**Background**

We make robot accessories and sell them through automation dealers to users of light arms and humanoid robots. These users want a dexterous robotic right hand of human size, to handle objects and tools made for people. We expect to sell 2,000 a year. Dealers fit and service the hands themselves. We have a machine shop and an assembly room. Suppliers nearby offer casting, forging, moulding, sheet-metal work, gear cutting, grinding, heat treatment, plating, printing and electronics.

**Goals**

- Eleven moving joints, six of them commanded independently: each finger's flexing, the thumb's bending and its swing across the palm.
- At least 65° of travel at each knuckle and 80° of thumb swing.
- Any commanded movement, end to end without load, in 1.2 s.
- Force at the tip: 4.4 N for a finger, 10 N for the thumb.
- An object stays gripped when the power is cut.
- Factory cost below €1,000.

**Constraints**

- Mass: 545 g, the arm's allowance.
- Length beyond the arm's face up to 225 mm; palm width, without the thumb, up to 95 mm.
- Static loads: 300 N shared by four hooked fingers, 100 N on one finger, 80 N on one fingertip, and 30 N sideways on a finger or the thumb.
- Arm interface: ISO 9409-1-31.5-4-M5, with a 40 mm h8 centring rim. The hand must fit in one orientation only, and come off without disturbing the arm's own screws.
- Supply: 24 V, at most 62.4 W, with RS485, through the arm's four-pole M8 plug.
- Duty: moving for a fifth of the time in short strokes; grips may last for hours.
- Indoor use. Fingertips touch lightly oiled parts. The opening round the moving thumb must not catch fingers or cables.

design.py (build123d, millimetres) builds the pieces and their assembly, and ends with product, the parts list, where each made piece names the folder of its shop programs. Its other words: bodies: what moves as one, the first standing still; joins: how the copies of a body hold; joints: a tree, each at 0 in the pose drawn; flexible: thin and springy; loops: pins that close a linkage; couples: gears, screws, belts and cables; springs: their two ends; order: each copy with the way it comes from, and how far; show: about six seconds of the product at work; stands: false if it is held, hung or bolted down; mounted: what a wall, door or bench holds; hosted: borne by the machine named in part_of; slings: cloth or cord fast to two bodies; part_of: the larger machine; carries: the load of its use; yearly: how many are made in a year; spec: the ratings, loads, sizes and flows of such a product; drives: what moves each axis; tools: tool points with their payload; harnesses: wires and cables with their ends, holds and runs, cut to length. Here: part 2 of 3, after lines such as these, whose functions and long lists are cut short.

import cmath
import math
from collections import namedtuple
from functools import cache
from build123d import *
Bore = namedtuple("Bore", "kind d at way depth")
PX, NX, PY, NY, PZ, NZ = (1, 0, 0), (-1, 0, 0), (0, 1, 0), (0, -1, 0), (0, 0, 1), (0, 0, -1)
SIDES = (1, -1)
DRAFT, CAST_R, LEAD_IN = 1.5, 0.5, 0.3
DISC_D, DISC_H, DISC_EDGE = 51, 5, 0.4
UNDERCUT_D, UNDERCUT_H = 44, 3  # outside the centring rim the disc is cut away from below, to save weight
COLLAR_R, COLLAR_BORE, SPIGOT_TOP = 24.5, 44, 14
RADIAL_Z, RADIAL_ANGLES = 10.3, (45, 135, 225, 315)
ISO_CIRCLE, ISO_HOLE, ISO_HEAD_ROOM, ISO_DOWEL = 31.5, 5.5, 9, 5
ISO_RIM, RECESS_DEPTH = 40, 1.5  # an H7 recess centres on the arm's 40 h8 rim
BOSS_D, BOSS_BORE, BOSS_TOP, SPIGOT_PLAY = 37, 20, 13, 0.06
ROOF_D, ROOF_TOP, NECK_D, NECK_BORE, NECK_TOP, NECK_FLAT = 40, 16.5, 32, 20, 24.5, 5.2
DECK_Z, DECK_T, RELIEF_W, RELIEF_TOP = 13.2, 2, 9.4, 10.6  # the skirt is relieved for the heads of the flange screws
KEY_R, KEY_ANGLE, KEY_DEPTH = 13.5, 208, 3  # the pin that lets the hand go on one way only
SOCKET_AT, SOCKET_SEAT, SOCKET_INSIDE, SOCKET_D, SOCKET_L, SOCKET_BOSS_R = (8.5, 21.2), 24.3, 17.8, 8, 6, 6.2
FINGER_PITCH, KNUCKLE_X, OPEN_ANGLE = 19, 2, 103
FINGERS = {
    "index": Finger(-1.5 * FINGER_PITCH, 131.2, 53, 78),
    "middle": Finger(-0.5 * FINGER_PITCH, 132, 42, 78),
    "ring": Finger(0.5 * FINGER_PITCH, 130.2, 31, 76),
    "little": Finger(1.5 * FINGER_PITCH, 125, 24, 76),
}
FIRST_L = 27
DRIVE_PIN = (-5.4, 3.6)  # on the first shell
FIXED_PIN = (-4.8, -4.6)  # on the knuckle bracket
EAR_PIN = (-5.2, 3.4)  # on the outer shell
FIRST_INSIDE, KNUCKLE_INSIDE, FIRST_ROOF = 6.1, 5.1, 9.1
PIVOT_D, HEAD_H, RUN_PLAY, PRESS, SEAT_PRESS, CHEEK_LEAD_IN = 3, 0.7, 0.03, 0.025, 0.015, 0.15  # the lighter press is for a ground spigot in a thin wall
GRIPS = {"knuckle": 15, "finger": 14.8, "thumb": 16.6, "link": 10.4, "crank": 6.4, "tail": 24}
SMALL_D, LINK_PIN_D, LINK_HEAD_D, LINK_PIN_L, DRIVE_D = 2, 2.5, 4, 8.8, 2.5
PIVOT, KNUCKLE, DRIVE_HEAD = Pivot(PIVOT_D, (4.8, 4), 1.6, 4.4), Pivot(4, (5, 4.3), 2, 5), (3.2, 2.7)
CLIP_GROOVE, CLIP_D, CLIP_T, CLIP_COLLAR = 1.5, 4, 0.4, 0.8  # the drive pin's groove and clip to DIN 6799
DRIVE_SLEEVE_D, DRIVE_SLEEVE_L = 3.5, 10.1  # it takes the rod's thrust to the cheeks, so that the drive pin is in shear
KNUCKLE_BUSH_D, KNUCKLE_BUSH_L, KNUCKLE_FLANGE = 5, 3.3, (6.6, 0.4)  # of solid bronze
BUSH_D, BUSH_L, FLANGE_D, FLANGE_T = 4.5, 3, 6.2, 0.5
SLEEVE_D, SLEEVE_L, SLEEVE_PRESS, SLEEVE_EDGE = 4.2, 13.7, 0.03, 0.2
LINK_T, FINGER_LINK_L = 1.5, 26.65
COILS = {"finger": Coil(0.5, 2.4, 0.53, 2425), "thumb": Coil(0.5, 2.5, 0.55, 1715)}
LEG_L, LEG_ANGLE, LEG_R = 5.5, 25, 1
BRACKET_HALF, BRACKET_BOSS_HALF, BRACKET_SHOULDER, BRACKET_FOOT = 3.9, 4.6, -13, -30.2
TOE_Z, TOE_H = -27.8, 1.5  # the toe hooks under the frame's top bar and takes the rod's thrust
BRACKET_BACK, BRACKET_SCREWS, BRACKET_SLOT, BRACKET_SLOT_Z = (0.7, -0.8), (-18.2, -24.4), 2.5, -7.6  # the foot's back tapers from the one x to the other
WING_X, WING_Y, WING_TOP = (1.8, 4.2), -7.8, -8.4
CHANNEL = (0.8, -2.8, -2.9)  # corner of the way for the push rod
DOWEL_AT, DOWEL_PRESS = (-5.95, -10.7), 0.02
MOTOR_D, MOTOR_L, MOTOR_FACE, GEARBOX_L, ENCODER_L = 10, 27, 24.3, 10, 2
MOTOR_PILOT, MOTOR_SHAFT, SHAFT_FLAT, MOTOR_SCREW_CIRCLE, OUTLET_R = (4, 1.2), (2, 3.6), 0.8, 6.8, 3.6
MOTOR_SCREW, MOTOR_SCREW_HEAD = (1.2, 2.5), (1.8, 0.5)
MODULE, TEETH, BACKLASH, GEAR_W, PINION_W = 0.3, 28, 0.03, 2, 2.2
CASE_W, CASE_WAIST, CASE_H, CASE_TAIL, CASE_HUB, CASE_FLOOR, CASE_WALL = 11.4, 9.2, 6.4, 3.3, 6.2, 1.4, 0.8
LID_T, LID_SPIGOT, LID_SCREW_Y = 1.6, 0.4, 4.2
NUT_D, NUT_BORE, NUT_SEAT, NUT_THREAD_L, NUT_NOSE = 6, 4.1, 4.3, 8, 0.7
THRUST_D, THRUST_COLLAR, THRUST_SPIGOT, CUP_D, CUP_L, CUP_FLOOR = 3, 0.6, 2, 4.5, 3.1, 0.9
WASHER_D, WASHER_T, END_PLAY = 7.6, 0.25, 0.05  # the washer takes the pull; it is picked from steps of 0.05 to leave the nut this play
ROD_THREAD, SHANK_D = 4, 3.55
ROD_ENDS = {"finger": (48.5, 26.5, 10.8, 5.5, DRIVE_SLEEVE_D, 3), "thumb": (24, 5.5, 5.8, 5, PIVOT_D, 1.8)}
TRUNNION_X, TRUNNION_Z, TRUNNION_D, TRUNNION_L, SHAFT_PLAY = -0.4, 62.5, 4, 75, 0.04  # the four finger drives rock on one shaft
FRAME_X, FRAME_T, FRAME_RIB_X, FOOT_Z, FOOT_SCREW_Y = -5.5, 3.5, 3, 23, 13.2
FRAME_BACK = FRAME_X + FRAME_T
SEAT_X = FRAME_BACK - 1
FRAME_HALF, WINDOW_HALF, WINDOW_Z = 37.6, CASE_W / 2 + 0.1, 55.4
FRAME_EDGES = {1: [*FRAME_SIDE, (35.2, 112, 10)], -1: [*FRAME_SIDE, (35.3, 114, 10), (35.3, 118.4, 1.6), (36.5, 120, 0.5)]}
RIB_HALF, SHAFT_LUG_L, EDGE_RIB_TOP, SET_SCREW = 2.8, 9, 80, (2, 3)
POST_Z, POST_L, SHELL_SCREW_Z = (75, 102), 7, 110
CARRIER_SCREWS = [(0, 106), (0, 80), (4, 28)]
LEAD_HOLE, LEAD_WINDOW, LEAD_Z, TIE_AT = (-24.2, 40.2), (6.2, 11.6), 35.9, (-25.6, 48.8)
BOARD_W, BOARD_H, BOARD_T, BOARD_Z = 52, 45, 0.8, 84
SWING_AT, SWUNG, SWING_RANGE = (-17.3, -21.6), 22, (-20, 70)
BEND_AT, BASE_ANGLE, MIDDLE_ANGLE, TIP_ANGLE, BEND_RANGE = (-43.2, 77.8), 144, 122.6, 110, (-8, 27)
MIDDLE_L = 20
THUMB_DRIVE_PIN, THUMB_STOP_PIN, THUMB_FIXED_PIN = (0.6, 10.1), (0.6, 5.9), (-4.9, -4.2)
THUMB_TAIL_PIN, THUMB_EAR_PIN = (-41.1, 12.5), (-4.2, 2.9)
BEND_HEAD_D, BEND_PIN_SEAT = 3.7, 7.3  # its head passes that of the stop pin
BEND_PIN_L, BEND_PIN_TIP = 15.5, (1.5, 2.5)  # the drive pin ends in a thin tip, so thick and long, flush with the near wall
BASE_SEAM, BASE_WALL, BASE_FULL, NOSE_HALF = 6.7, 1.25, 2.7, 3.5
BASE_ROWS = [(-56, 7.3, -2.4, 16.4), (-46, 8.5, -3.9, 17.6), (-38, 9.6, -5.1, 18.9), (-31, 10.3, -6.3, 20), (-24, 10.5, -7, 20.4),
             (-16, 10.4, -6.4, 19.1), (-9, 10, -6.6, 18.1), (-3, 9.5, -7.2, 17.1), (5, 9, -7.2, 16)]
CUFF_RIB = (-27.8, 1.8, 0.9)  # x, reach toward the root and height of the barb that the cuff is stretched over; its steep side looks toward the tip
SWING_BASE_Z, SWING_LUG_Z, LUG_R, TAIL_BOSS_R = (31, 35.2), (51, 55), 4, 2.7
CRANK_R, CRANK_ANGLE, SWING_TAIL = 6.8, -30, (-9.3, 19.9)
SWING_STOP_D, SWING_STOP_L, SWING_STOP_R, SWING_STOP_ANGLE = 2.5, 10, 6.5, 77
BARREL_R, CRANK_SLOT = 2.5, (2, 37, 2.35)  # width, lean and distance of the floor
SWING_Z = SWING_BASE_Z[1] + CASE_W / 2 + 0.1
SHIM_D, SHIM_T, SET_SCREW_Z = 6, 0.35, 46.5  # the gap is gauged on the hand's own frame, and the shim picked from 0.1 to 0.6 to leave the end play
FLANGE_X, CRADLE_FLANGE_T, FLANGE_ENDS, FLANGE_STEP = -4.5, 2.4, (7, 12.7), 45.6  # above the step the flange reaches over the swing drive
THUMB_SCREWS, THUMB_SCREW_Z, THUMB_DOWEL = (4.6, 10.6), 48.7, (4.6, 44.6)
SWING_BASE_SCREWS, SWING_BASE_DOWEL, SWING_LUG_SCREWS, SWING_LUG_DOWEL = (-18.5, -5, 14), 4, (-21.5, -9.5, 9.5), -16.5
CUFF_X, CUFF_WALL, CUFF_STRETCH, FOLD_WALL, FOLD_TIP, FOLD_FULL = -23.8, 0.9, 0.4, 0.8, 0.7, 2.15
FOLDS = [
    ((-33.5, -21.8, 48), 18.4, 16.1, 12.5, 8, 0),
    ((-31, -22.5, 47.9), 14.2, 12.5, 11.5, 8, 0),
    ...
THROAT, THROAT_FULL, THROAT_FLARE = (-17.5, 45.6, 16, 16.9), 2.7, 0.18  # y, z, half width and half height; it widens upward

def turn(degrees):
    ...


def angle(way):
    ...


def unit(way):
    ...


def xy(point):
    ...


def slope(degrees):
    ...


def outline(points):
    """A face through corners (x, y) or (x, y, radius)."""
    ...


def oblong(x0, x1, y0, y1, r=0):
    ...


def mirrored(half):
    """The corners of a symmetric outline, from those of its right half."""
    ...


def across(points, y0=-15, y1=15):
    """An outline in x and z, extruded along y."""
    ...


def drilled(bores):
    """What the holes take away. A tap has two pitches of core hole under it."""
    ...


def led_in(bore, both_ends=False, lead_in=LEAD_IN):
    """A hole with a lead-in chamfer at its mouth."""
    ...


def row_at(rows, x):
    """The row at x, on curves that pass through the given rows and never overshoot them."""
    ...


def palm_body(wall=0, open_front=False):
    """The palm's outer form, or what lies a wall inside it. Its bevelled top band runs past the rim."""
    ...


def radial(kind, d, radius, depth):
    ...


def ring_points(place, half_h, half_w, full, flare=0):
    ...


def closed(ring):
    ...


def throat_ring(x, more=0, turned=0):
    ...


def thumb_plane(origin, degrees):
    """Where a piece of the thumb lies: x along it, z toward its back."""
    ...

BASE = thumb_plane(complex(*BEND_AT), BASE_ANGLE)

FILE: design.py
def cuff_ring(x, more):
    _, half, low, high = row_at(BASE_ROWS, x)
    return ring_points(BASE * Pos(x, 0, (low + high) / 2) * Rot(0, 180, 0), (high - low) / 2 + more, half + more, BASE_FULL)


def fold_ring(fold, less=0, shift=0):
    centre, half_h, half_w, tilt, turned, share = fold
    place = Pos(centre) * Rot(0, 0, turned) * Rot(0, tilt, 0) * Pos(shift, 0, 0)
    return ring_points(place, half_h - less, half_w - less, FOLD_FULL + share * (THROAT_FULL - FOLD_FULL), share * THROAT_FLARE)


def sleeve_through(rings):
    """A smooth sleeve inside the polygon of its rings; its crests and valleys come out round."""
    def blend(a, b, share):
        return [p + (q - p) * share for p, q in zip(a, b)]

    for _ in range(2):
        rings = [rings[0], *[blend(a, b, share) for a, b in zip(rings, rings[1:]) for share in (0.25, 0.75)][1:-1], rings[-1]]
    meridians = [Wire([Edge.make_spline(list(points), parameters=list(range(len(rings))))]) for points in zip(*rings)]
    wall = Shell.make_loft([*meridians, meridians[0]])
    return Solid(Shell([*wall.faces(), *[Face(Wire([edge])) for edge in wall.edges() if edge.is_closed]]))


def fold_rings(folds, side):
    """Two rings for each crest and valley, on the wall's outer face (1) or its inner one (-1)."""
    half = side * FOLD_WALL / 2
    return [fold_ring(fold, -half, way * (FOLD_TIP + half * (-1) ** k)) for k, fold in enumerate(folds) for way in (-1, 1)]


def bellows_outside():
    """Under the last folds a flange lies flat on the skin"""
    cuff = [cuff_ring(CUFF_X - back, CUFF_WALL + more) for back, more in ((0, 0), (3.5, 0.8), (8, 0.5))]
    flange = Solid.make_loft([closed(fold_ring(FOLDS[6], FOLD_WALL, shift)) for shift in (-10, 0)], True) & palm_body(-FOLD_WALL)
    return sleeve_through([*cuff, *fold_rings(FOLDS, 1)]).fuse(flange)


def bellows_room():
    """The cuff has a groove for the barb. The last fold is solid, and is bonded to the skin with the flange."""
    x, reach, height = CUFF_RIB
    cuff = [(CUFF_X + 2, 0), (CUFF_X, 0), *[(x + along * reach, more) for along, more in ((0.8, 0), (0.55, 0), (0.45, height), (-0.2, height), (-1, CUFF_STRETCH), (-2.2, height))]]
    return sleeve_through([*[cuff_ring(at, more - CUFF_STRETCH) for at, more in cuff], *fold_rings(FOLDS[:6], -1), *[throat_ring(at, 0.5, 10) for at in (-16, -9)]])


def make_bellows():
    with BuildPart() as part:
        add(bellows_outside())
        add(palm_body(), mode=Mode.SUBTRACT)
        add(bellows_room(), mode=Mode.SUBTRACT)
    return part.part


# ---------------------------------------------------------------- wrist and frame

FOOT_X = (FRAME_X + FRAME_RIB_X) / 2
FOOT_SCREW_SEAT, FOOT_SLOT, KEY_AT = FOOT_Z - 7, FRAME_RIB_X - FRAME_X + 0.06, xy(KEY_R * turn(KEY_ANGLE))
BOSS_R, SPIGOT_R = (BOSS_D - SPIGOT_PLAY) / 2, (COLLAR_BORE - SPIGOT_PLAY) / 2
ISO_PLACES = [xy(ISO_CIRCLE / 2 * turn(a + 45)) for a in RADIAL_ANGLES]
ADAPTER_BORES = [*[Bore("flat", ISO_HEAD_ROOM, (*at, BOSS_TOP), NZ, BOSS_TOP - DISC_H) for at in ISO_PLACES],
                 *[Bore("drill", ISO_HOLE, (*at, DISC_H), NZ, DISC_H) for at in ISO_PLACES], Bore("flat", SMALL_D, (*KEY_AT, BOSS_TOP), NZ, KEY_DEPTH)]
ADAPTER_DOWEL = Bore("ream", ISO_DOWEL, (*xy(ISO_CIRCLE / 2 * turn(RADIAL_ANGLES[0])), RECESS_DEPTH), PZ, 2.8)
ADAPTER_RADIAL_BORES = radial("tap", 3, BOSS_D / 2, 4.8)
ADAPTER_OUTSIDE = [(BOSS_R - 0.6, BOSS_TOP), (BOSS_R, BOSS_TOP - 0.6), (BOSS_R, DISC_H), (DISC_D / 2 - 0.5, DISC_H), (DISC_D / 2, DISC_H - 0.5)]
HUB_BORES = [*[Bore("flat", 4.8, (FOOT_X, side * FOOT_SCREW_Y, DECK_Z), PZ, FOOT_SCREW_SEAT - DECK_Z) for side in SIDES],
             *[Bore("drill", 2.7, (FOOT_X, side * FOOT_SCREW_Y, FOOT_SCREW_SEAT), PZ, FOOT_Z - FOOT_SCREW_SEAT) for side in SIDES],
             Bore("flat", SMALL_D + 0.5, (*KEY_AT, DECK_Z), PZ, KEY_DEPTH - 0.7)]  # it leaves 1 mm of roof over the key
HUB_RADIAL_BORES = radial("drill", 3.1, COLLAR_BORE / 2, 4)
HUB_OUTSIDE = [(NECK_D / 2 - 0.5, NECK_TOP), (NECK_D / 2, NECK_TOP - 0.5), (NECK_D / 2, ROOF_TOP), (ROOF_D / 2, ROOF_TOP), (ROOF_D / 2, SPIGOT_TOP),
               (SPIGOT_R - 0.6, SPIGOT_TOP), (SPIGOT_R, SPIGOT_TOP - 0.6)]
HUB_INSIDE = [(BOSS_D / 2 + 0.5, DISC_H), (BOSS_D / 2, DISC_H + 0.5), (BOSS_D / 2, DECK_Z)]


def make_wrist_adapter():
    """The flange that stays on the arm."""
    rim, foot, recess = DISC_D / 2, UNDERCUT_D / 2, ISO_RIM / 2
    with BuildPart() as part:
        with BuildSketch(Plane.XZ):
            add(outline([*ADAPTER_OUTSIDE, (rim, UNDERCUT_H + DISC_EDGE), (rim - DISC_EDGE, UNDERCUT_H), (foot, UNDERCUT_H, 0.5),
                         (foot, DISC_EDGE), (foot - DISC_EDGE, 0), (recess + LEAD_IN, 0), (recess, LEAD_IN), (recess, RECESS_DEPTH),
                         (BOSS_BORE / 2, RECESS_DEPTH), (BOSS_BORE / 2, BOSS_TOP)]))
        revolve(axis=Axis.Z)
        add(drilled([*ADAPTER_BORES, ADAPTER_DOWEL, *ADAPTER_RADIAL_BORES]), mode=Mode.SUBTRACT)
    return part.part


def head_reliefs():
    r = RELIEF_W / 2
    return [Pos(0, 0, RELIEF_TOP) * Rot(0, 0, a + 45) * outline(oblong(ISO_CIRCLE / 2 - r - 1, ISO_CIRCLE / 2 + r, -r, r, r - 0.1)) for a in RADIAL_ANGLES]


def make_wrist_hub():
    """It carries the frame, and its skirt lies between the collar and the adapter's boss"""
    with BuildPart() as part:
        with BuildSketch(Plane.XZ):
            add(outline([*HUB_OUTSIDE, (SPIGOT_R, DISC_H), *HUB_INSIDE, (0, DECK_Z), (0, DECK_Z + DECK_T), (NECK_BORE / 2, DECK_Z + DECK_T), (NECK_BORE / 2, NECK_TOP)]))
        revolve(axis=Axis.Z)
        for relief in head_reliefs():
            extrude(relief, RELIEF_TOP - DISC_H, NZ, mode=Mode.SUBTRACT)
        with Locations((NECK_FLAT, 0, ROOF_TOP)):  # room for the socket's wires
            Box(NECK_D, NECK_D, NECK_D, align=(Align.MIN, Align.CENTER, Align.MIN), mode=Mode.SUBTRACT)
        with Locations((2 * FOOT_X - NECK_FLAT, 0, ROOF_TOP)):  # cut back alike on the palm's side, to save weight
            Box(NECK_D, NECK_D, NECK_D, align=(Align.MAX, Align.CENTER, Align.MIN), mode=Mode.SUBTRACT)
        with BuildSketch(Plane.XY.offset(FOOT_Z)):  # the slot that clocks the frame
            with Locations((FOOT_X, 0)):
                Rectangle(FOOT_SLOT, DISC_D)
        extrude(amount=NECK_TOP - FOOT_Z, mode=Mode.SUBTRACT)
        add(drilled([*HUB_BORES, *HUB_RADIAL_BORES]), mode=Mode.SUBTRACT)
    return part.part


def frame_outline():
    """Seen from the back. Each knuckle bracket stands in a notch of the top edge."""
    top, notch, edge = [], BRACKET_HALF + 0.05, FRAME_EDGES[-1][-1][0]
    for f in reversed(FINGERS.values()):
        left, right = max(f.y - 8.8, -edge), min(f.y + 8.4, FRAME_EDGES[1][-1][0])
        high, low = f.z + WING_TOP, f.z + BRACKET_SHOULDER - 1.6
        top += [(right, high), (f.y + notch + 0.3, high), (f.y + notch, high - 0.5), (f.y + notch, low, 1.6),
                (f.y - notch, low, 1.6), (f.y - notch, high - 0.5), (f.y - notch - 0.3, high), (left, high)]
    return [*FRAME_EDGES[1], *top, *mirrored(FRAME_EDGES[-1])[len(FRAME_EDGES[-1]):]]


def lead_window(more=0):
    """It passes the plug of the thumb's lead."""
    (y, z), (half_w, half_h) = LEAD_HOLE, (size / 2 + more for size in LEAD_WINDOW)
    return oblong(y - half_w, y + half_w, z - half_h, z + half_h, 1.6 + more)


def frame_windows():
    """One for each finger drive, then those for the swing drive, the thumb's screws and its lead."""
    windows = [oblong(f.y - WINDOW_HALF, f.y + WINDOW_HALF, WINDOW_Z, f.z + TOE_Z, 1.6) for f in FINGERS.values()]
    low, high, over = SWING_Z - WINDOW_HALF - 0.1, SWING_Z + WINDOW_HALF + 0.2, THUMB_SCREW_Z + 2.2
    tail, nose = SWING_TAIL[1] - MOTOR_END + 0.5, SWING_TAIL[1] - LID_FRONT - 2
    swing = [(nose, low - 1.6, 1.6), (nose + 5, low), (tail, low, 1.6), (tail + 4.6, SWING_Z - 0.5, 1.6), (tail + 4.6, high, 1.6), (1.5, high), (-1.2, over, 1.6),
             (-14.4, over, 1.6), (-14.4, THUMB_SCREW_Z - 2, 1.6), (nose, THUMB_SCREW_Z - 2)]
    return [*windows, swing, lead_window()]


def frame_ribs():
    """What stands up on the back: five lugs for the drives' shaft, the ribs that run from them to the knuckles and along the edges, and the two feet."""
    half, low, high = FINGER_PITCH / 2 - WINDOW_HALF, TRUNNION_Z - SHAFT_LUG_L / 2, TRUNNION_Z + SHAFT_LUG_L / 2
    rib = mirrored([(half, low, 1), (half, high, 3.1), (RIB_HALF, high + 3, 3.1), (RIB_HALF, SHELL_SCREW_Z + 3, RIB_HALF - 0.1)])
    ribs = [oblong(-half, half, low, high, 1), *[[(y + side * FINGER_PITCH, z, r) for y, z, r in rib] for side in SIDES],
            *[oblong(side * (2 * FINGER_PITCH - half), side * FRAME_HALF, low, EDGE_RIB_TOP, 1) for side in SIDES]]
    return [*ribs, oblong(9.5, 17, FOOT_Z, 31, 0), [(-17, FOOT_Z), (-9.5, FOOT_Z), (-9.5, 30.5), (-12.4, 34, 3.1), (-12.4, 45, 1.8), (-16.2, 45, 1.8), (-16.2, 31.5, 3.1), (-17, 29.5)]]


def frame_seats():
    return [oblong(f.y - BRACKET_HALF - 0.05, f.y + BRACKET_HALF + 0.05, f.z + BRACKET_FOOT - 4.5, f.z + BRACKET_SHOULDER + 2) for f in FINGERS.values()]


def mid_height(span):
    return sum(span) / 2


BRACKET_SCREW_PLACES = [(f.y, f.z + z) for f in FINGERS.values() for z in BRACKET_SCREWS]
BRACKET_DOWELS = [(f.y + DOWEL_AT[0], f.z + DOWEL_AT[1]) for f in FINGERS.values()]
SWING_SCREW_PLACES = [*[(y, mid_height(SWING_BASE_Z)) for y in SWING_BASE_SCREWS], *[(y, mid_height(SWING_LUG_Z)) for y in SWING_LUG_SCREWS]]
SWING_DOWELS = [(SWING_BASE_DOWEL, mid_height(SWING_BASE_Z)), (SWING_LUG_DOWEL, mid_height(SWING_LUG_Z))]
POST_PLACES = [(side * FINGER_PITCH, z) for z in POST_Z for side in SIDES]
SHELL_SCREW_PLACES = [(side * FINGER_PITCH, SHELL_SCREW_Z) for side in SIDES]
FRAME_BORES = [*[Bore("drill", 2.2, (FRAME_BACK, *at), NX, FRAME_T) for at in SWING_SCREW_PLACES],
               *[Bore("drill", 2.7, (SEAT_X, *at), NX, SEAT_X - FRAME_X) for at in BRACKET_SCREW_PLACES],
               *[Bore("drill", 2.2, (FRAME_RIB_X, *at), NX, FRAME_RIB_X - FRAME_X) for at in SHELL_SCREW_PLACES],
               *[Bore("drill", 2.4, (FRAME_BACK, *at), NX, FRAME_T) for at in CARRIER_SCREWS],
               *[Bore("drill", 3, (FRAME_BACK, TIE_AT[0] + side * 2.6, TIE_AT[1]), NX, FRAME_T) for side in SIDES],
               *[Bore("sink", 5.6, (FRAME_X, *at), PX, 1.5) for at in BRACKET_SCREW_PLACES],
               *[Bore("sink", SMALL_D + 2 * LEAD_IN, (FRAME_BACK, *at), NX, LEAD_IN + 0.1) for at in BRACKET_DOWELS],
               *[Bore("ream", SMALL_D, (FRAME_BACK, *at), NX, FRAME_T) for at in BRACKET_DOWELS + SWING_DOWELS],
               *[Bore("tap", 2, (FRAME_RIB_X, *at), NX, 4) for at in POST_PLACES]]
FOOT_BORES = [Bore("tap", 2.5, (FOOT_X, side * FOOT_SCREW_Y, FOOT_Z), PZ, 5.7) for side in SIDES]
SHAFT_BORES = [*[bore for side in SIDES for bore in led_in(Bore("ream", TRUNNION_D, (TRUNNION_X, side * FRAME_HALF, TRUNNION_Z), (0, -side, 0), FRAME_HALF + 6))],
               Bore("tap", SET_SCREW[0], (FRAME_X, 0, TRUNNION_Z), PX, SET_SCREW[1] + 1.2)]


def make_palm_frame():
    with BuildPart() as part:
        with BuildSketch(Plane.YZ.offset(FRAME_X)):
            add(outline(frame_outline()))
            add([outline(window) for window in frame_windows()], mode=Mode.SUBTRACT)
        extrude(amount=FRAME_T)
        with BuildSketch(Plane.YZ.offset(FRAME_BACK)):
            add([outline(rib) for rib in frame_ribs()])
        extrude(amount=FRAME_RIB_X - FRAME_BACK)
        with BuildSketch(Plane.YZ.offset(SEAT_X)):
            add([outline(seat) for seat in frame_seats()])
        extrude(amount=FRAME_BACK - SEAT_X, mode=Mode.SUBTRACT)
        add(drilled([*FRAME_BORES, *FOOT_BORES, *SHAFT_BORES]), mode=Mode.SUBTRACT)
    return part.part


def make_lead_grommet():
    """It is slit, so it goes round the thumb's lead once that is through the frame"""
    with BuildPart() as part:
        for x, y, more, length in ((FRAME_X, -0.6, 0.4, -0.6), (FRAME_X, 0, 0.2, FRAME_T), (FRAME_BACK, 0, 0.6, 0.8)):  # the front lip clears the swing base
            with BuildSketch(Plane.YZ.offset(x)):
                add(Pos(y, 0) * outline(lead_window(more)))
                with Locations((LEAD_HOLE[0], LEAD_Z)):
                    Circle(1.15, mode=Mode.SUBTRACT)
                    Rectangle(0.8, 4, align=(Align.CENTER, Align.MAX), mode=Mode.SUBTRACT)
            extrude(amount=length)
    return part.part


# ---------------------------------------------------------------- finger mechanism, for the most part

BRACKET_SEAT = SEAT_X - KNUCKLE_X
# Its foot lies on the frame's back, close to the rod's line. The hollow behind the boss stops the drive sleeve just past open.
BRACKET_SIDE = [(WING_X[1], BRACKET_SHOULDER), (WING_X[1], -6.7, 0.5), (2.5, -5.7, 1), (2.5, -3, 1), (3.35, -1.8, 2), (3.65, 4.2, 3.8),
                (-2.1, 4.2, 3.2), (-7.4, -3.5, 2.4), (-7.4, BRACKET_SHOULDER, 1), (BRACKET_SEAT, BRACKET_SHOULDER, 1), (BRACKET_SEAT, TOE_Z),
                (BRACKET_SEAT - TOE_H, TOE_Z, 0.3), (BRACKET_SEAT - TOE_H, BRACKET_FOOT, 0.5), (BRACKET_BACK[1], BRACKET_FOOT, 0.5), (BRACKET_BACK[0], BRACKET_SHOULDER, 1)]
CHANNEL_SIDE = oblong(CHANNEL[0], 8, -17, CHANNEL[2], 2.2)
BRACKET_BORES = [*led_in(Bore("ream", KNUCKLE_BUSH_D, (0, BRACKET_BOSS_HALF, 0), NY, 2 * BRACKET_BOSS_HALF)),
                 Bore("ream", LINK_PIN_D, (FIXED_PIN[0], BRACKET_HALF, FIXED_PIN[1]), NY, 2 * BRACKET_HALF)]
BRACKET_CROSS_BORES = [*[Bore("tap", 2.5, (BRACKET_SEAT, 0, z), PX, BRACKET_BACK[0] - BRACKET_SEAT + 0.7) for z in BRACKET_SCREWS],
                       Bore("ream", SMALL_D - DOWEL_PRESS, (WING_X[1], *DOWEL_AT), NX, 2.6)]


def bracket_levels():
    """The side view in four fields, each with the y that it is pressed from and to."""
    side = outline(BRACKET_SIDE)
    boss = side & outline([(-5.8, 1), (-1.4, -3.6), (6, -3.6), (6, 6), (-5.8, 6)])
    wing = side & outline(oblong(WING_X[0], 6, -14, WING_TOP, 0.4))
    pillar = (side & outline(oblong(0.9, 6, WING_TOP - 0.6, -3.6))) - wing
    return [(side - boss - pillar - wing, -BRACKET_HALF, BRACKET_HALF), (boss, -BRACKET_BOSS_HALF, BRACKET_BOSS_HALF),
            (pillar, -BRACKET_BOSS_HALF, BRACKET_HALF), (wing, WING_Y, BRACKET_HALF)]


def make_knuckle_bracket():
    with BuildPart() as part:
        for field, y0, y1 in bracket_levels():
            extrude(Plane.XZ.offset(-y0) * field, y1 - y0, PY)
        add(across(CHANNEL_SIDE, CHANNEL[1], 8), mode=Mode.SUBTRACT)
        with BuildSketch(Plane.XY.offset(BRACKET_SLOT_Z)):
            Rectangle(20, BRACKET_SLOT)
        extrude(amount=15, mode=Mode.SUBTRACT)
        add(drilled([*BRACKET_BORES, *BRACKET_CROSS_BORES]), mode=Mode.SUBTRACT)
    return part.part


def bush_profile():
    """Radius and z of the knuckle bush's outside; its flange bears on z = 0."""
    tight, (flange_d, flange_t) = (KNUCKLE_BUSH_D + SLEEVE_PRESS) / 2, KNUCKLE_FLANGE
    return [(tight - 0.1, -KNUCKLE_BUSH_L), (tight, LEAD_IN - KNUCKLE_BUSH_L), (tight, 0), (flange_d / 2, 0), (flange_d / 2, flange_t)]


def make_knuckle_bush():
    """Both of a bracket are pressed in on one mandrel, which keeps them in line and to size."""
    with BuildPart() as part:
        with BuildSketch(Plane.XZ):
            add(outline([(KNUCKLE.d / 2, -KNUCKLE_BUSH_L), *bush_profile(), (KNUCKLE.d / 2, KNUCKLE_FLANGE[1])]))
        revolve(axis=Axis.Z)
    return part.part

LINK_ENDS = {"finger": (LINK_PIN_D, 2.6, 3), "thumb": (PIVOT_D, 2.6, 2.1)}  # eye, radius round it, waist


def link(length, kind):
    eye, radius, waist = LINK_ENDS[kind]
    with BuildPart() as part:
        with BuildSketch() as sketch:
            Rectangle(length, waist, align=(Align.MIN, Align.CENTER))
            with Locations((0, 0), (length, 0)):
                Circle(radius)
            fillet(sketch.vertices().filter_by(lambda corner: abs(corner.Y) > waist / 4), 2)
        extrude(amount=LINK_T)
        with Locations((0, 0), (length, 0)):
            Hole(eye / 2)
    return part.part


def make_finger_link():
    return link(FINGER_LINK_L, "finger")


def make_thumb_link():
    return link(THUMB_LINK_L, "thumb")


def pin_profile(head_d, d, length, land=0):
    """Radius and z from the tip to the head, which bears on z = 0. A land under the head is pressed in; the rest runs."""
    run, tight = (d - RUN_PLAY) / 2, (d + PRESS) / 2
    neck = [(run, -land - 0.2), (tight, -land), (tight, 0)] if land else [(run, 0)]
    return [(run - 0.2, -length), (run, 0.3 - length), *neck, (head_d / 2, 0), (head_d / 2, HEAD_H - 0.15), (head_d / 2 - 0.15, HEAD_H)]


def pivot_thread(grip, pivot=PIVOT):
    return Bore("tap", pivot.thread, (0, 0, -grip), PZ, 3.6)


def pin(profile, bores=(), flats=None):
    with BuildPart() as part:
        with BuildSketch(Plane.XZ):
            add(outline([(0, profile[0][1]), *profile, (0, HEAD_H)]))
        revolve(axis=Axis.Z)
        if flats:
            Box(10, flats, 60, mode=Mode.INTERSECT)
        for hole in drilled(bores):
            add(hole, mode=Mode.SUBTRACT)
    return part.part


def pivot_pin(kind, pivot=PIVOT):
    return pin(pin_profile(pivot.head[0], pivot.d, GRIPS[kind]), [pivot_thread(GRIPS[kind], pivot)], pivot.head[1])


def make_knuckle_pivot():
    return pivot_pin("knuckle", KNUCKLE)


def make_finger_pivot():
    return pivot_pin("finger")


def make_thumb_pivot():
    return pivot_pin("thumb")


def make_link_pivot():
    return pivot_pin("link")


def make_crank_pin():
    return pivot_pin("crank")


def make_tail_pin():
    return pivot_pin("tail")


GROOVE_Z, GROOVE_L = -GRIPS["knuckle"] - 0.05, CLIP_T + 0.05
DRIVE_PIN_PROFILE, LINK_PIN_PROFILE = pin_profile(DRIVE_HEAD[0], DRIVE_D, GROOVE_L + CLIP_COLLAR - GROOVE_Z), pin_profile(LINK_HEAD_D, LINK_PIN_D, LINK_PIN_L, 2.3)
BEND_PIN_SHOULDER = BEND_PIN_L - BEND_PIN_TIP[1]
BEND_PIN_PROFILE = [*pin_profile(BEND_HEAD_D, BEND_PIN_TIP[0], BEND_PIN_L)[:2], ((BEND_PIN_TIP[0] - RUN_PLAY) / 2, -BEND_PIN_SHOULDER),
                    *pin_profile(BEND_HEAD_D, PIVOT_D, BEND_PIN_SHOULDER, 1.6)]


def make_drive_pin():
    with BuildPart() as part:
        add(pin(DRIVE_PIN_PROFILE, flats=DRIVE_HEAD[1]))
        with BuildSketch(Plane.XY.offset(GROOVE_Z)):
            Circle(DRIVE_D)
            Circle(CLIP_GROOVE / 2, mode=Mode.SUBTRACT)
        extrude(amount=-GROOVE_L, mode=Mode.SUBTRACT)
    return part.part


def make_link_pin():
    return pin(LINK_PIN_PROFILE)


def make_bend_pin():
    return pin(BEND_PIN_PROFILE)


def sleeve(d, bore, length):
    with BuildPart() as part:
        Cylinder((d + SLEEVE_PRESS) / 2, length)
        chamfer(part.edges().filter_by(GeomType.CIRCLE), SLEEVE_EDGE)
        Hole(bore / 2)
    return part.part


def make_pivot_sleeve():
    return sleeve(SLEEVE_D, PIVOT_D, SLEEVE_L)


def make_drive_sleeve():
    return sleeve(DRIVE_SLEEVE_D, DRIVE_D, DRIVE_SLEEVE_L)


def spring_legs(name):
    """The coil and the tips of both legs about the pivot, in x and z of the piece before it. They press on the roofs of both shells."""
    if name == "thumb":
        return COILS["thumb"], complex(-21, 13.4), complex(7.5, 9) * turn(TIP_ANGLE - MIDDLE_ANGLE)
    k = linkage(FINGERS[name], FINGERS[name].bent)
    return COILS["finger"], complex(-17, FIRST_ROOF - 0.18), complex(10, 6.1) * turn(k.first - k.outer)


SpringPath = namedtuple("SpringPath", "start enters legs wound width")


def spring_path(name):
    """It is wound clockwise, so that closing the digit winds it up."""
    coil, start, end = spring_legs(name)
    to_crank = complex(-LEG_L, coil.radius + LEG_R) * turn(LEG_ANGLE) - start
    enters, leaves = (angle(to) - math.degrees(math.asin(r / abs(to))) for to, r in ((to_crank, LEG_R), (end, coil.radius)))
    wound = coil.free + (LEG_ANGLE - leaves - coil.free) % 360
    return SpringPath(start, enters, [math.sqrt(abs(to) ** 2 - r ** 2) for to, r in ((to_crank, LEG_R), (end, coil.radius))], wound, coil.pitch * wound / 360)


def preload_spring(name):
    """A torsion spring round the outer pivot that takes up the play, drawn as far as its digit has bent it"""
    (wire, radius, pitch, free), (start, enters, legs, wound, width) = spring_legs(name)[0], spring_path(name)
    steps = 12 * round(free / 360)
    coil = [Vector(*xy(radius * turn(LEG_ANGLE + 90 - wound * k / steps)), width * (0.5 - k / steps)) for k in range(steps + 1)]
    ways = [Vector(*xy(turn(LEG_ANGLE - wound * k / steps)), -pitch / math.tau / radius * (0 < k < steps)) for k in range(steps + 1)]
    tip, heading = Vector(*xy(start), width / 2), Vector(*xy(turn(enters)))
    with BuildPart() as part:
        with BuildLine() as path:
            leg = Line(tip, tip + heading * legs[0])
            crank = TangentArc(leg @ 1, coil[0] - ways[0] * LEG_L, tangent=heading)
            Line(crank @ 1, coil[0])
            for k in range(0, steps, 3):
                Spline(coil[k:k + 4], tangents=(ways[k], ways[k + 3]), tangent_scalars=(1, 1))
            Line(coil[-1], coil[-1] + ways[-1] * legs[1])
        with BuildSketch(Plane(tip, PZ, heading)):
            Circle(wire / 2)
        sweep(path=path.wire(), transition=Transition.RIGHT)
    return part.part


def make_index_spring():
    return preload_spring("index")


def make_middle_spring():
    return preload_spring("middle")


def make_ring_spring():
    return preload_spring("ring")


def make_little_spring():
    return preload_spring("little")


def make_thumb_spring():
    return preload_spring("thumb")


# ---------------------------------------------------------------- drives

GEAR_CENTRES, GEAR_TIP_R = MODULE * TEETH, MODULE * (TEETH + 2) / 2
GEAR_ROOM_R, GEAR_FLOOR, MOTOR_END = GEAR_TIP_R + 0.1, MOTOR_FACE + CASE_FLOOR, MOTOR_FACE - MOTOR_L
GEAR_X = GEAR_FLOOR + 0.2
LID_X = GEAR_X + GEAR_W + WASHER_T + END_PLAY + LID_SPIGOT
LID_FRONT = LID_X + LID_T
CUP_X, NUT_TAIL, NUT_FRONT = CASE_HUB - CUP_L, CASE_HUB + 0.2 + THRUST_COLLAR, LID_FRONT + NUT_NOSE
HEAD_R = GEAR_ROOM_R + CASE_WALL
CASE_HEAD = oblong(-CASE_W / 2, CASE_W / 2, -GEAR_CENTRES - HEAD_R, HEAD_R, HEAD_R - 0.1)
CASE_PLAN = [(x, y, r) for y, x, r in mirrored([(CASE_W / 2, -CASE_TAIL, 0.5), (CASE_W / 2, CASE_TAIL, 3.1), (CASE_WAIST / 2, CASE_HUB, 3.1),
                                                (CASE_WAIST / 2, MOTOR_FACE - 5, 3.1), (CASE_W / 2, MOTOR_FACE - 2, 3.1), (CASE_W / 2, MOTOR_FACE, 0)])]
CASE_WINDOW = oblong(CASE_HUB, MOTOR_FACE, -NUT_D / 2 - 0.3, NUT_D / 2 + 0.3, 1.6)
LID_SCREWS = [(side * LID_SCREW_Y, -GEAR_CENTRES / 2) for side in SIDES]
MOTOR_SCREWS = [(GEAR_FLOOR - MOTOR_SCREW_HEAD[1], 0, side * MOTOR_SCREW_CIRCLE / 2 - GEAR_CENTRES) for side in SIDES]
CUP_SEAT = Bore("ream", CUP_D, (CASE_HUB, 0, 0), NX, CUP_L)
GEAR_ROOMS = [Bore("flat", 2 * GEAR_ROOM_R, (LID_X, 0, z), NX, LID_X - GEAR_FLOOR) for z in (0, -GEAR_CENTRES)]
CASE_BORES = [Bore("flat", NUT_D + 0.3, (GEAR_FLOOR, 0, 0), NX, GEAR_FLOOR - CASE_HUB), CUP_SEAT, Bore("ream", MOTOR_PILOT[0], (GEAR_FLOOR, 0, -GEAR_CENTRES), NX, CASE_FLOOR),
              *[Bore("tap", 1.6, (LID_X, *at), NX, LID_X - MOTOR_FACE + 0.8) for at in LID_SCREWS],
              *[Bore(kind, d, (GEAR_FLOOR, y, z), NX, depth) for _, y, z in MOTOR_SCREWS
                for kind, d, depth in (("drill", MOTOR_SCREW[0] + 0.1, CASE_FLOOR), ("flat", MOTOR_SCREW_HEAD[0] + 0.2, MOTOR_SCREW_HEAD[1]))]]
TAIL_BORES = {kind: led_in(Bore("ream", d, (0, -CASE_W / 2, 0), PY, CASE_W), both_ends=True) for kind, d in (("finger", TRUNNION_D), ("thumb", PIVOT_D))}


def drive_case(kind):
    """It rocks about y. Two cheeks join its tail to the head, which holds the gears, and the motor toward -z."""
    with BuildPart() as part:
        with BuildSketch():
            add(outline(CASE_PLAN))
            add(outline(CASE_WINDOW), mode=Mode.SUBTRACT)
        extrude(amount=CASE_H / 2, both=True)
        with BuildSketch(Plane.YZ.offset(MOTOR_FACE)):
            add(outline(CASE_HEAD))
        extrude(amount=LID_X - MOTOR_FACE)
        add(drilled([*GEAR_ROOMS, *CASE_BORES, *TAIL_BORES[kind]]), mode=Mode.SUBTRACT)
    return part.part


def make_finger_drive_case():
    return drive_case("finger")


def make_thumb_drive_case():
    return drive_case("thumb")


LID_BORES = [*led_in(Bore("ream", NUT_D, (0, -LID_SPIGOT, 0), PY, LID_SPIGOT + LID_T + 2.5), lead_in=CHEEK_LEAD_IN), *[Bore("drill", 1.7, (x, LID_T, z), NY, LID_T) for x, z in LID_SCREWS]]


def lid_levels():
    spigot = Face(Wire.make_circle(GEAR_ROOM_R - RUN_PLAY / 2))
    return [(outline(CASE_HEAD) - spigot, 0, LID_T), (spigot, -LID_SPIGOT, LID_T)]


def make_gear_cover():
    """It keeps the grease in. Its spigot centres it, and its oiled bore is the nut's front bearing."""
    with BuildPart() as part:
        for field, y0, y1 in lid_levels():
            extrude(Plane.XZ.offset(-y0) * field, y1 - y0, PY)
        add(drilled(LID_BORES), mode=Mode.SUBTRACT)
    return part.part


def gear_outline():
    """Involute teeth of 20 degrees, the first on +x."""
    pitch_r, pressure = GEAR_CENTRES / 2, math.radians(20)
    base_r, root_r = pitch_r * math.cos(pressure), pitch_r - 1.25 * MODULE

    def flank(r):
        roll = math.acos(min(1, base_r / r))
        return cmath.rect(r, (math.pi * MODULE / 2 - BACKLASH) / GEAR_CENTRES + math.tan(pressure) - pressure - math.tan(roll) + roll)

    side = [flank(r) for r in (root_r, base_r, pitch_r, GEAR_TIP_R)]
    tooth, edges = [*[p.conjugate() for p in side], *reversed(side), side[0].conjugate() * turn(360 / TEETH)], []
    for k in range(TEETH):
        p = [xy(point * turn(360 * k / TEETH)) for point in tooth]
        edges += [Edge.make_line(*p[:2]), Edge.make_three_point_arc(*p[1:4]), Edge.make_line(*p[3:5]), Edge.make_three_point_arc(*p[4:7]), Edge.make_line(*p[6:8]), Edge.make_line(*p[7:])]
    return Face(Wire(edges))


NUT_R = (NUT_D - RUN_PLAY) / 2
NUT_TAP = Bore("tap", ROD_THREAD, (0, 0, NUT_FRONT), NZ, NUT_THREAD_L)
PIVOT_SEAT = Bore("ream", NUT_SEAT, (0, 0, NUT_TAIL), PZ, THRUST_SPIGOT + 0.5)


def make_lead_nut():
    with BuildPart() as part:
        with BuildSketch(Plane.XY.offset(NUT_TAIL)):
            Circle(NUT_R)
        extrude(amount=NUT_FRONT - NUT_TAIL)
        chamfer(part.edges().sort_by(Axis.Z)[-1], LEAD_IN)
        extrude(Pos(0, 0, GEAR_X) * gear_outline(), GEAR_W, PZ)
        add(drilled([NUT_TAP, PIVOT_SEAT, Bore("flat", NUT_BORE, (0, 0, NUT_TAIL), PZ, NUT_FRONT - NUT_THREAD_L - NUT_TAIL)]), mode=Mode.SUBTRACT)
    return part.part


def shaft_section(play=0):
    """The motor's shaft, with its flat."""
    return Face(Wire.make_circle((MOTOR_SHAFT[0] - play) / 2)) & outline(oblong(-2, SHAFT_FLAT - play / 2, -2, 2))


def make_motor_pinion():
    with BuildPart() as part:
        with BuildSketch():
            add(gear_outline())
            add(shaft_section(), mode=Mode.SUBTRACT)
        extrude(amount=PINION_W)
    return part.part


def thrust_profile():
    """Radius and z of the journal, whose end takes the thrust, of the collar, and of the spigot in the nut."""
    run, tight, end, collar, top = (THRUST_D - RUN_PLAY) / 2, (NUT_SEAT + SEAT_PRESS) / 2, CUP_X + CUP_FLOOR, NUT_TAIL - THRUST_COLLAR, NUT_TAIL + THRUST_SPIGOT
    return [(run - 0.1, end), (run, end + 0.6), (run, collar), (NUT_R, collar), (NUT_R, NUT_TAIL), (tight, NUT_TAIL), (tight, top - LEAD_IN), (tight - 0.15, top)]


def make_thrust_pivot():
    profile = thrust_profile()
    with BuildPart() as part:
        with BuildSketch(Plane.XZ):
            add(outline([(0, profile[0][1]), *profile, (0, profile[-1][1])]))
        revolve(axis=Axis.Z)
    return part.part


def cup_profile():
    tight = (CUP_D + SLEEVE_PRESS) / 2
    return [(tight - 0.15, 0), (tight, CUP_FLOOR), (tight, CUP_L)]


def make_thrust_cup():
    with BuildPart() as part:
        with BuildSketch(Plane.XZ):
            add(outline([(0, 0), *cup_profile(), (THRUST_D / 2, CUP_L), (THRUST_D / 2, CUP_FLOOR), (0, CUP_FLOOR)]))
        revolve(axis=Axis.Z)
    return part.part


def rod_end_profile(kind):
    """Radius and z from the head's flank, which falls at 30 degrees, to the tip of the screw."""
    length, _, _, d, *_ = ROD_ENDS[kind]
    flank = d / 2 * turn(-30)
    return [xy(flank), (SHANK_D / 2, flank.imag - (flank.real - SHANK_D / 2) / slope(30)), (SHANK_D / 2, -length)]


def rod_end(kind):
    """An eye at the origin, in one piece with the lead screw. The pin in the eye keeps it from turning."""
    length, plain, blade_l, d, eye, blade_t = ROD_ENDS[kind]
    with BuildPart() as part:
        with BuildSketch(Plane.XZ):
            with BuildLine():
                CenterArc((0, 0), d / 2, -30, 120)
                Polyline(*rod_end_profile(kind), (0, -length), (0, d / 2))
            make_face()
        revolve(axis=Axis.Z)
        with BuildSketch(Plane.XY.offset(-length)):
            Circle(ROD_THREAD / 2)
        extrude(amount=length - plain)
        with Locations(*[(0, side * (blade_t + d) / 2, 0) for side in SIDES]):
            Box(2 * d, d, 2 * blade_l, mode=Mode.SUBTRACT)
        with Locations(Plane.XZ):
            Hole(eye / 2)
    return part.part


def make_finger_rod_end():
    return rod_end("finger")


def make_thumb_rod_end():
    return rod_end("thumb")


def make_trunnion_shaft():
    return parallel_pin(TRUNNION_D - SHAFT_PLAY, TRUNNION_L, LEAD_IN)


# ---------------------------------------------------------------- thumb swing

LUG_END, LUG_NEAR, LUG_FAR, BAR_X = SWING_AT[0] - LUG_R, SWING_AT[1] - LUG_R, SWING_AT[1] + LUG_R, SWING_TAIL[0] - TAIL_BOSS_R - 0.2
SWING_STOP_AT = xy(complex(*SWING_AT) + SWING_STOP_R * turn(SWING_STOP_ANGLE))


def swing_plan(near, far):
    return [(FRAME_X, near), (FRAME_X, SWING_TAIL[1] + TAIL_BOSS_R + 0.1), (BAR_X, SWING_TAIL[1] + TAIL_BOSS_R + 0.1, TAIL_BOSS_R), (BAR_X, far + 3, 3.2),
            (LUG_END, far - 1, LUG_R - 0.1), (LUG_END, LUG_NEAR - 1, LUG_R - 0.4)]


SWING_BASE_PLAN, SWING_LUG_PLAN = swing_plan(-21, SWING_STOP_AT[1] + 2), swing_plan(-23.8, LUG_FAR)


def edge_bores(screws, dowel, span):
    return [*[Bore("tap", 2, (FRAME_X, y, mid_height(span)), NX, 5.2) for y in screws], Bore("ream", SMALL_D, (FRAME_X, dowel, mid_height(span)), NX, 4.5)]


def swing_bores(z, way, thickness, boss=0):
    """The seat of a bush, and the hole for the pin that the drive's tail rocks on."""
    return [*led_in(Bore("ream", BUSH_D, (*SWING_AT, z), way, thickness)), *led_in(Bore("ream", PIVOT_D, (*SWING_TAIL, z - boss), way, thickness + boss))]


TAIL_BOSS_H = SWING_LUG_Z[0] - SWING_BASE_Z[1] - CASE_W - 0.2
SWING_BASE_T = SWING_BASE_Z[1] - SWING_BASE_Z[0]
SWING_BASE_BORES = [*swing_bores(SWING_BASE_Z[1], NZ, SWING_BASE_T), Bore("ream", SWING_STOP_D - DOWEL_PRESS, (*SWING_STOP_AT, SWING_BASE_Z[1]), NZ, SWING_BASE_T)]
SWING_BASE_EDGE = edge_bores(SWING_BASE_SCREWS, SWING_BASE_DOWEL, SWING_BASE_Z)
SWING_LUG_BORES = swing_bores(SWING_LUG_Z[0], PZ, SWING_LUG_Z[1] - SWING_LUG_Z[0], TAIL_BOSS_H)
SWING_LUG_EDGE = edge_bores(SWING_LUG_SCREWS, SWING_LUG_DOWEL, SWING_LUG_Z)


def swing_plate(plan, span, bores, boss=0):
    with BuildPart() as part:
        with BuildSketch(Plane.XY.offset(span[0])):
            add(outline(plan))
        extrude(amount=span[1] - span[0])
        if boss:
            with Locations((*SWING_TAIL, span[0])):
                Cylinder(TAIL_BOSS_R, boss, align=(Align.CENTER, Align.CENTER, Align.MAX))
        add(drilled(bores), mode=Mode.SUBTRACT)
    return part.part


def make_swing_base():
    return swing_plate(SWING_BASE_PLAN, SWING_BASE_Z, [*SWING_BASE_BORES, *SWING_BASE_EDGE])


def make_swing_lug():
    return swing_plate(SWING_LUG_PLAN, SWING_LUG_Z, [*SWING_LUG_BORES, *SWING_LUG_EDGE], TAIL_BOSS_H)


CRANK_Z, FLANGE_BACK = (SWING_Z - GRIPS["crank"] / 2, SWING_Z + GRIPS["crank"] / 2), FLANGE_X + CRADLE_FLANGE_T
CRADLE_Z, SHOULDER_D = (SWING_BASE_Z[1] + FLANGE_T + SHIM_T, SWING_LUG_Z[0] - FLANGE_T - END_PLAY), 4.8  # between the shim and the upper bush
CRADLE_FLANGE = [(FLANGE_BACK, BARREL_R, 1.55), (FLANGE_BACK, FLANGE_ENDS[1], 0.5), (FLANGE_X, FLANGE_ENDS[1], 0.5), (FLANGE_X, -BARREL_R, 0.5)]
CRADLE_PLAN = [*CRADLE_FLANGE, (BARREL_R, -BARREL_R, 2.45), (BARREL_R, BARREL_R, 2.45)]
CRANK_PLAN = [*CRADLE_FLANGE, (-0.7, -BARREL_R, 1.6), *[(*xy(complex(CRANK_R + 2.6, side * 2.6) * turn(CRANK_ANGLE)), 2.5) for side in (-1, 1)], (0.8, BARREL_R, 2.5)]
CRADLE_BORES = [*led_in(Bore("ream", PIVOT_D, (0, 0, CRADLE_Z[1]), NZ, CRADLE_Z[1] - CRADLE_Z[0])),  # the shaft slides in, and a set screw locks it
                Bore("ream", PIVOT_D, (*xy(CRANK_R * turn(CRANK_ANGLE)), CRANK_Z[1]), NZ, GRIPS["crank"])]
CRADLE_FLANGE_BORES = [*[Bore("drill", 2.2, (FLANGE_BACK, y, THUMB_SCREW_Z), NX, CRADLE_FLANGE_T) for y in THUMB_SCREWS],
                       Bore("ream", SMALL_D, (FLANGE_BACK, *THUMB_DOWEL), NX, CRADLE_FLANGE_T), Bore("tap", SET_SCREW[0], (FLANGE_X, 0, SET_SCREW_Z), PX, SET_SCREW[1] + 1.2)]
CRADLE_HEAD_SEAT = Bore("flat", 4, (FLANGE_BACK + 2, THUMB_SCREWS[0], THUMB_SCREW_Z), NX, 2)


def make_cradle():
    width, lean, floor = CRANK_SLOT
    with BuildPart() as part:
        with BuildSketch(Plane.XY.offset(CRANK_Z[0])):
            add(outline(CRANK_PLAN))
        extrude(amount=GRIPS["crank"])
        with BuildSketch(Plane.XY.offset(CRANK_Z[1])):
            add(outline(CRADLE_PLAN))
        extrude(amount=CRADLE_Z[1] - CRANK_Z[1])
        with BuildSketch(Plane.XY.offset(CRADLE_Z[0])):  # the shoulder that stands on the shim
            Circle(SHOULDER_D / 2)
        extrude(amount=CRANK_Z[0] - CRADLE_Z[0])
        with Locations((FLANGE_X, FLANGE_ENDS[0], FLANGE_STEP)):
            Box(10, 10, 20, align=(Align.CENTER, Align.MIN, Align.MAX), mode=Mode.SUBTRACT)
        with Locations(Rot(0, 0, CRANK_ANGLE + lean) * Pos(floor + 10, 0, SWING_Z)):
            Box(20, 20, width, mode=Mode.SUBTRACT)
        add(drilled([*CRADLE_BORES, *CRADLE_FLANGE_BORES, CRADLE_HEAD_SEAT]), mode=Mode.SUBTRACT)
    return part.part


def make_swing_shaft():
    return parallel_pin(PIVOT_D - SHAFT_PLAY, GRIPS["tail"], LEAD_IN)


BOARD_HOLES = [(y, z - BOARD_Z) for y, z in POST_PLACES]
BOARD_CORNER = 2


def make_main_board():
    """The bare board under the back shell"""
    with BuildPart() as part:
        with BuildSketch():
            RectangleRounded(BOARD_W, BOARD_H, BOARD_CORNER)
        extrude(amount=BOARD_T)
        with Locations(*BOARD_HOLES):
            Hole(1.1)
    return part.part


# ---------------------------------------------------------------- bought parts

MOTOR_TAPS = [Bore("tap", MOTOR_SCREW[0], (side * MOTOR_SCREW_CIRCLE / 2, 0, 0), NZ, 2.2) for side in SIDES]


def make_gearmotor():
    """Planetary gearbox, coreless motor and encoder, behind the face at z = 0."""
    with BuildPart() as part:
        Cylinder(MOTOR_D / 2, MOTOR_L, align=(Align.CENTER, Align.CENTER, Align.MAX))
        with BuildSketch(Plane.XY.offset(-GEARBOX_L), Plane.XY.offset(ENCODER_L - MOTOR_L)):
            Circle(MOTOR_D)
            Circle(MOTOR_D / 2 - 0.2, mode=Mode.SUBTRACT)
        extrude(amount=0.3, mode=Mode.SUBTRACT)
        Cylinder(MOTOR_PILOT[0] / 2 - 0.005, MOTOR_PILOT[1], align=(Align.CENTER, Align.CENTER, Align.MIN))
        add(drilled([*MOTOR_TAPS, Bore("flat", MOTOR_SHAFT[0] + 0.02, (0, 0, MOTOR_PILOT[1]), NZ, MOTOR_PILOT[1] + 3)]), mode=Mode.SUBTRACT)
    return part.part


def make_gearmotor_shaft():
    d, length = MOTOR_SHAFT
    with BuildPart() as part:
        with BuildSketch(Plane.XY.offset(GEAR_X - MOTOR_FACE)):
            Circle(d / 2 - 0.01)
        extrude(amount=MOTOR_FACE - GEAR_X - 2.95)
        extrude(shaft_section(0.02), length, PZ)
    return part.part


def washer(bore, d, thickness):
    with BuildPart() as part:
        Cylinder(d / 2, thickness, align=(Align.CENTER, Align.CENTER, Align.MIN))
        Hole(bore / 2)
    return part.part


def make_clip():
    with BuildPart() as part:
        add(washer(CLIP_GROOVE, CLIP_D, CLIP_T))
        Box(CLIP_D, 0.85 * CLIP_GROOVE, 1, align=(Align.MIN, Align.CENTER, Align.MIN), mode=Mode.SUBTRACT)
    return part.part


def make_set_screw():
    d, length = SET_SCREW
    with BuildPart() as part:
        Cylinder(d / 2, length, align=(Align.CENTER, Align.CENTER, Align.MAX))
        with BuildSketch():
            RegularPolygon(0.45, 6, major_radius=False)
        extrude(amount=-0.8, mode=Mode.SUBTRACT)
    return part.part


def make_bush():
    with BuildPart() as part:
        Cylinder(FLANGE_D / 2, FLANGE_T, align=(Align.CENTER, Align.CENTER, Align.MIN))
        Cylinder((BUSH_D + PRESS) / 2, BUSH_L, align=(Align.CENTER, Align.CENTER, Align.MAX))
        chamfer(part.edges().sort_by(Axis.Z)[0], 0.3)
        Hole(PIVOT_D / 2 + 0.01)
    return part.part


def parallel_pin(d, length, edge=0.2):
    with BuildPart() as part:
        Cylinder(d / 2, length, align=(Align.CENTER, Align.CENTER, Align.MIN))
        chamfer(part.edges().filter_by(GeomType.CIRCLE), edge)
    return part.part


def dowel(length):
    """A slotted spring pin, 2.3 across when free, drawn as its hole has closed it"""
    with BuildPart() as part:
        Cylinder(SMALL_D / 2, length, align=(Align.CENTER, Align.CENTER, Align.MIN))
        chamfer(part.edges().filter_by(GeomType.CIRCLE), 0.2)
        Hole(SMALL_D / 2 - 0.4)
        Box(SMALL_D, 0.2, length, align=(Align.MIN, Align.CENTER, Align.MIN), mode=Mode.SUBTRACT)
    return part.part


def screw(d, length, head_d, head_h, key):
    with BuildPart() as part:
        Cylinder(head_d / 2, head_h, align=(Align.CENTER, Align.CENTER, Align.MIN))
        chamfer(part.edges().sort_by(Axis.Z)[-1], head_h / 8)
        Cylinder(d / 2, length, align=(Align.CENTER, Align.CENTER, Align.MAX))
        with BuildSketch(Plane.XY.offset(head_h)):
            RegularPolygon(key / 2, 6, major_radius=False)
        extrude(amount=-0.55 * head_h, mode=Mode.SUBTRACT)
    return part.part


def cap_screw(d, length):
    head_d, key = {1.6: (3, 1.5), 2: (3.8, 1.5), 2.5: (4.5, 2), 3: (5.5, 2.5), 5: (8.5, 4)}[d]
    return screw(d, length, head_d, d, key)


def make_collar_screw():
    with BuildPart() as part:
        add(cap_screw(3, 10))
        with BuildSketch(Plane.XY.offset(0.4)):  # the knurl of its head
            with PolarLocations(2.8, 24):
                Rectangle(0.3, 0.3, rotation=45)
        extrude(amount=3, mode=Mode.SUBTRACT)
    return part.part


def countersunk_screw(d, length):
    with BuildPart() as part:
        Cone(d / 2, 1.12 * d, 0.62 * d, align=(Align.CENTER, Align.CENTER, Align.MAX))
        Cylinder(d / 2, length, align=(Align.CENTER, Align.CENTER, Align.MAX))
        with BuildSketch():
            RegularPolygon({2: 1.3, 2.5: 1.5}[d] / 2, 6, major_radius=False)
        extrude(amount=-0.42 * d, mode=Mode.SUBTRACT)
    return part.part


def make_motor_screw():
    (d, length), (head_d, head_h) = MOTOR_SCREW, MOTOR_SCREW_HEAD
    with BuildPart() as part:
        Cylinder(head_d / 2, head_h, align=(Align.CENTER, Align.CENTER, Align.MIN))
        Cylinder(d / 2, length, align=(Align.CENTER, Align.CENTER, Align.MAX))
        with BuildSketch(Plane.XY.offset(head_h)):  # cross recess
            Rectangle(1.3, 0.3)
            Rectangle(0.3, 1.3)
        extrude(amount=-0.4, mode=Mode.SUBTRACT)
    return part.part


def end_screw(pivot):
    with BuildPart() as part:
        Cylinder(pivot.screw_head / 2, HEAD_H, align=(Align.CENTER, Align.CENTER, Align.MIN))
        chamfer(part.edges().sort_by(Axis.Z)[-1], 0.2)
        Cylinder(pivot.thread / 2, 3, align=(Align.CENTER, Align.CENTER, Align.MAX))
        with BuildSketch(Plane.XY.offset(HEAD_H)):  # six-lobe socket
            Circle(0.88)
            with PolarLocations(0.98, 6):
                Circle(0.35, mode=Mode.SUBTRACT)
        extrude(amount=-0.5, mode=Mode.SUBTRACT)
    return part.part


def make_standoff():
    with BuildPart() as part:
        with BuildSketch():
            RegularPolygon(1.75, 6, major_radius=False)
        extrude(amount=POST_L)
        Cylinder(1, 3, align=(Align.CENTER, Align.CENTER, Align.MAX))
        with Locations((0, 0, POST_L)):
            Hole(1, 4.5)
    return part.part


SOCKET_PINS = [(1.7, -0.5), (1.1, 1.45), (-1.7, -0.5), (-1.1, 1.45)]


def make_wrist_socket():
    with BuildPart() as part:
        with BuildSketch():
            RegularPolygon(5, 6, major_radius=False)
        extrude(amount=2.5)
        with BuildSketch(Plane.XY.offset(-SOCKET_L)):
            Circle(SOCKET_D / 2)
        extrude(amount=SOCKET_L + 10)
        with BuildSketch(Plane.XY.offset(10)):
            Circle(2.9)
            with Locations(*SOCKET_PINS):
                Circle(0.5, mode=Mode.SUBTRACT)
        extrude(amount=-6.5, mode=Mode.SUBTRACT)
    return part.part


# ---------------------------------------------------------------- the linkages, worked out in their planes

Linkage = namedtuple("Linkage", "knuckle first middle outer fixed ear drive trunnion")


def meet(a, a_reach, b, b_reach):
    """The point at these distances from a and b, on the right of the way from a to b."""
    gap = abs(b - a)
    along = (a_reach ** 2 - b_reach ** 2 + gap ** 2) / (2 * gap)
    return a + unit(b - a) * complex(along, -math.sqrt(a_reach ** 2 - along ** 2))


def linkage(finger, bent):
    """Pins (x + z j) and angles of a finger whose knuckle is bent so far."""
    knuckle, first, ear_arm = complex(KNUCKLE_X, finger.z), OPEN_ANGLE + bent, complex(*EAR_PIN).conjugate()
    middle, fixed = knuckle + FIRST_L * turn(first), knuckle + complex(*FIXED_PIN)
    ear = meet(fixed, FINGER_LINK_L, middle, abs(ear_arm))
    drive = knuckle + complex(*DRIVE_PIN).conjugate() * turn(first)
    return Linkage(knuckle, first, middle, angle((ear - middle) / ear_arm) % 360, fixed, ear, drive, complex(TRUNNION_X, TRUNNION_Z))


def finger_plane(finger, origin, degrees):
    """Where a piece of a finger lies: x along it, z toward its back."""
    along, back = turn(degrees), turn(degrees - 90)
    return Plane((origin.real, finger.y, origin.imag), (along.real, 0, along.imag), (back.real, 0, back.imag)).location


Places = namedtuple("Places", "bracket first outer link case rod_end")


def places(finger):
    k = linkage(finger, finger.bent)
    push = angle(k.drive - k.trunnion)
    lying = ((k.knuckle, k.first), (k.middle, k.outer), (k.fixed, angle(k.ear - k.fixed)), (k.trunnion, push), (k.drive, push))
    return Places(Pos(KNUCKLE_X, finger.y, finger.z), *[finger_plane(finger, *where) for where in lying])


POSED = [places(finger) for finger in FINGERS.values()]
BEND = complex(*BEND_AT)
THUMB_DRIVE, THUMB_FIXED, THUMB_TAIL = (BEND + complex(*pin) * turn(BASE_ANGLE) for pin in (THUMB_DRIVE_PIN, THUMB_FIXED_PIN, THUMB_TAIL_PIN))
THUMB_JOINT = BEND + MIDDLE_L * turn(MIDDLE_ANGLE)
THUMB_EAR = THUMB_JOINT + complex(*THUMB_EAR_PIN) * turn(TIP_ANGLE)
THUMB_LINK_L = abs(THUMB_EAR - THUMB_FIXED)
MIDDLE, TIP, THUMB_LINK = thumb_plane(BEND, MIDDLE_ANGLE), thumb_plane(THUMB_JOINT, TIP_ANGLE), thumb_plane(THUMB_FIXED, angle(THUMB_EAR - THUMB_FIXED))
BEND_CASE, BEND_ROD_END = (thumb_plane(at, angle(THUMB_DRIVE - THUMB_TAIL)) for at in (THUMB_TAIL, THUMB_DRIVE))
CRANK = complex(*SWING_AT) + CRANK_R * turn(SWUNG + CRANK_ANGLE)
SWING_CASE, SWING_ROD_END = (Pos(*at, SWING_Z) * Rot(0, 0, angle(CRANK - complex(*SWING_TAIL))) * Rot(90, 0, 0) for at in (SWING_TAIL, xy(CRANK)))


# ---------------------------------------------------------------- where the copies lie

TO_BACK, TO_PALM, DOWN = Rot(0, 90, 0), Rot(0, -90, 0), Rot(180, 0, 0)


def on_pin(at, y):
    """On a pin along y through x and z, with its head looking outward."""
    return Pos(at[0], y, at[1]) * Rot(-math.copysign(90, y), 0, 0)


def knuckle_pivots(side):
    return [p.first * on_pin((0, 0), side * GRIPS["knuckle"] / 2) for p in POSED]
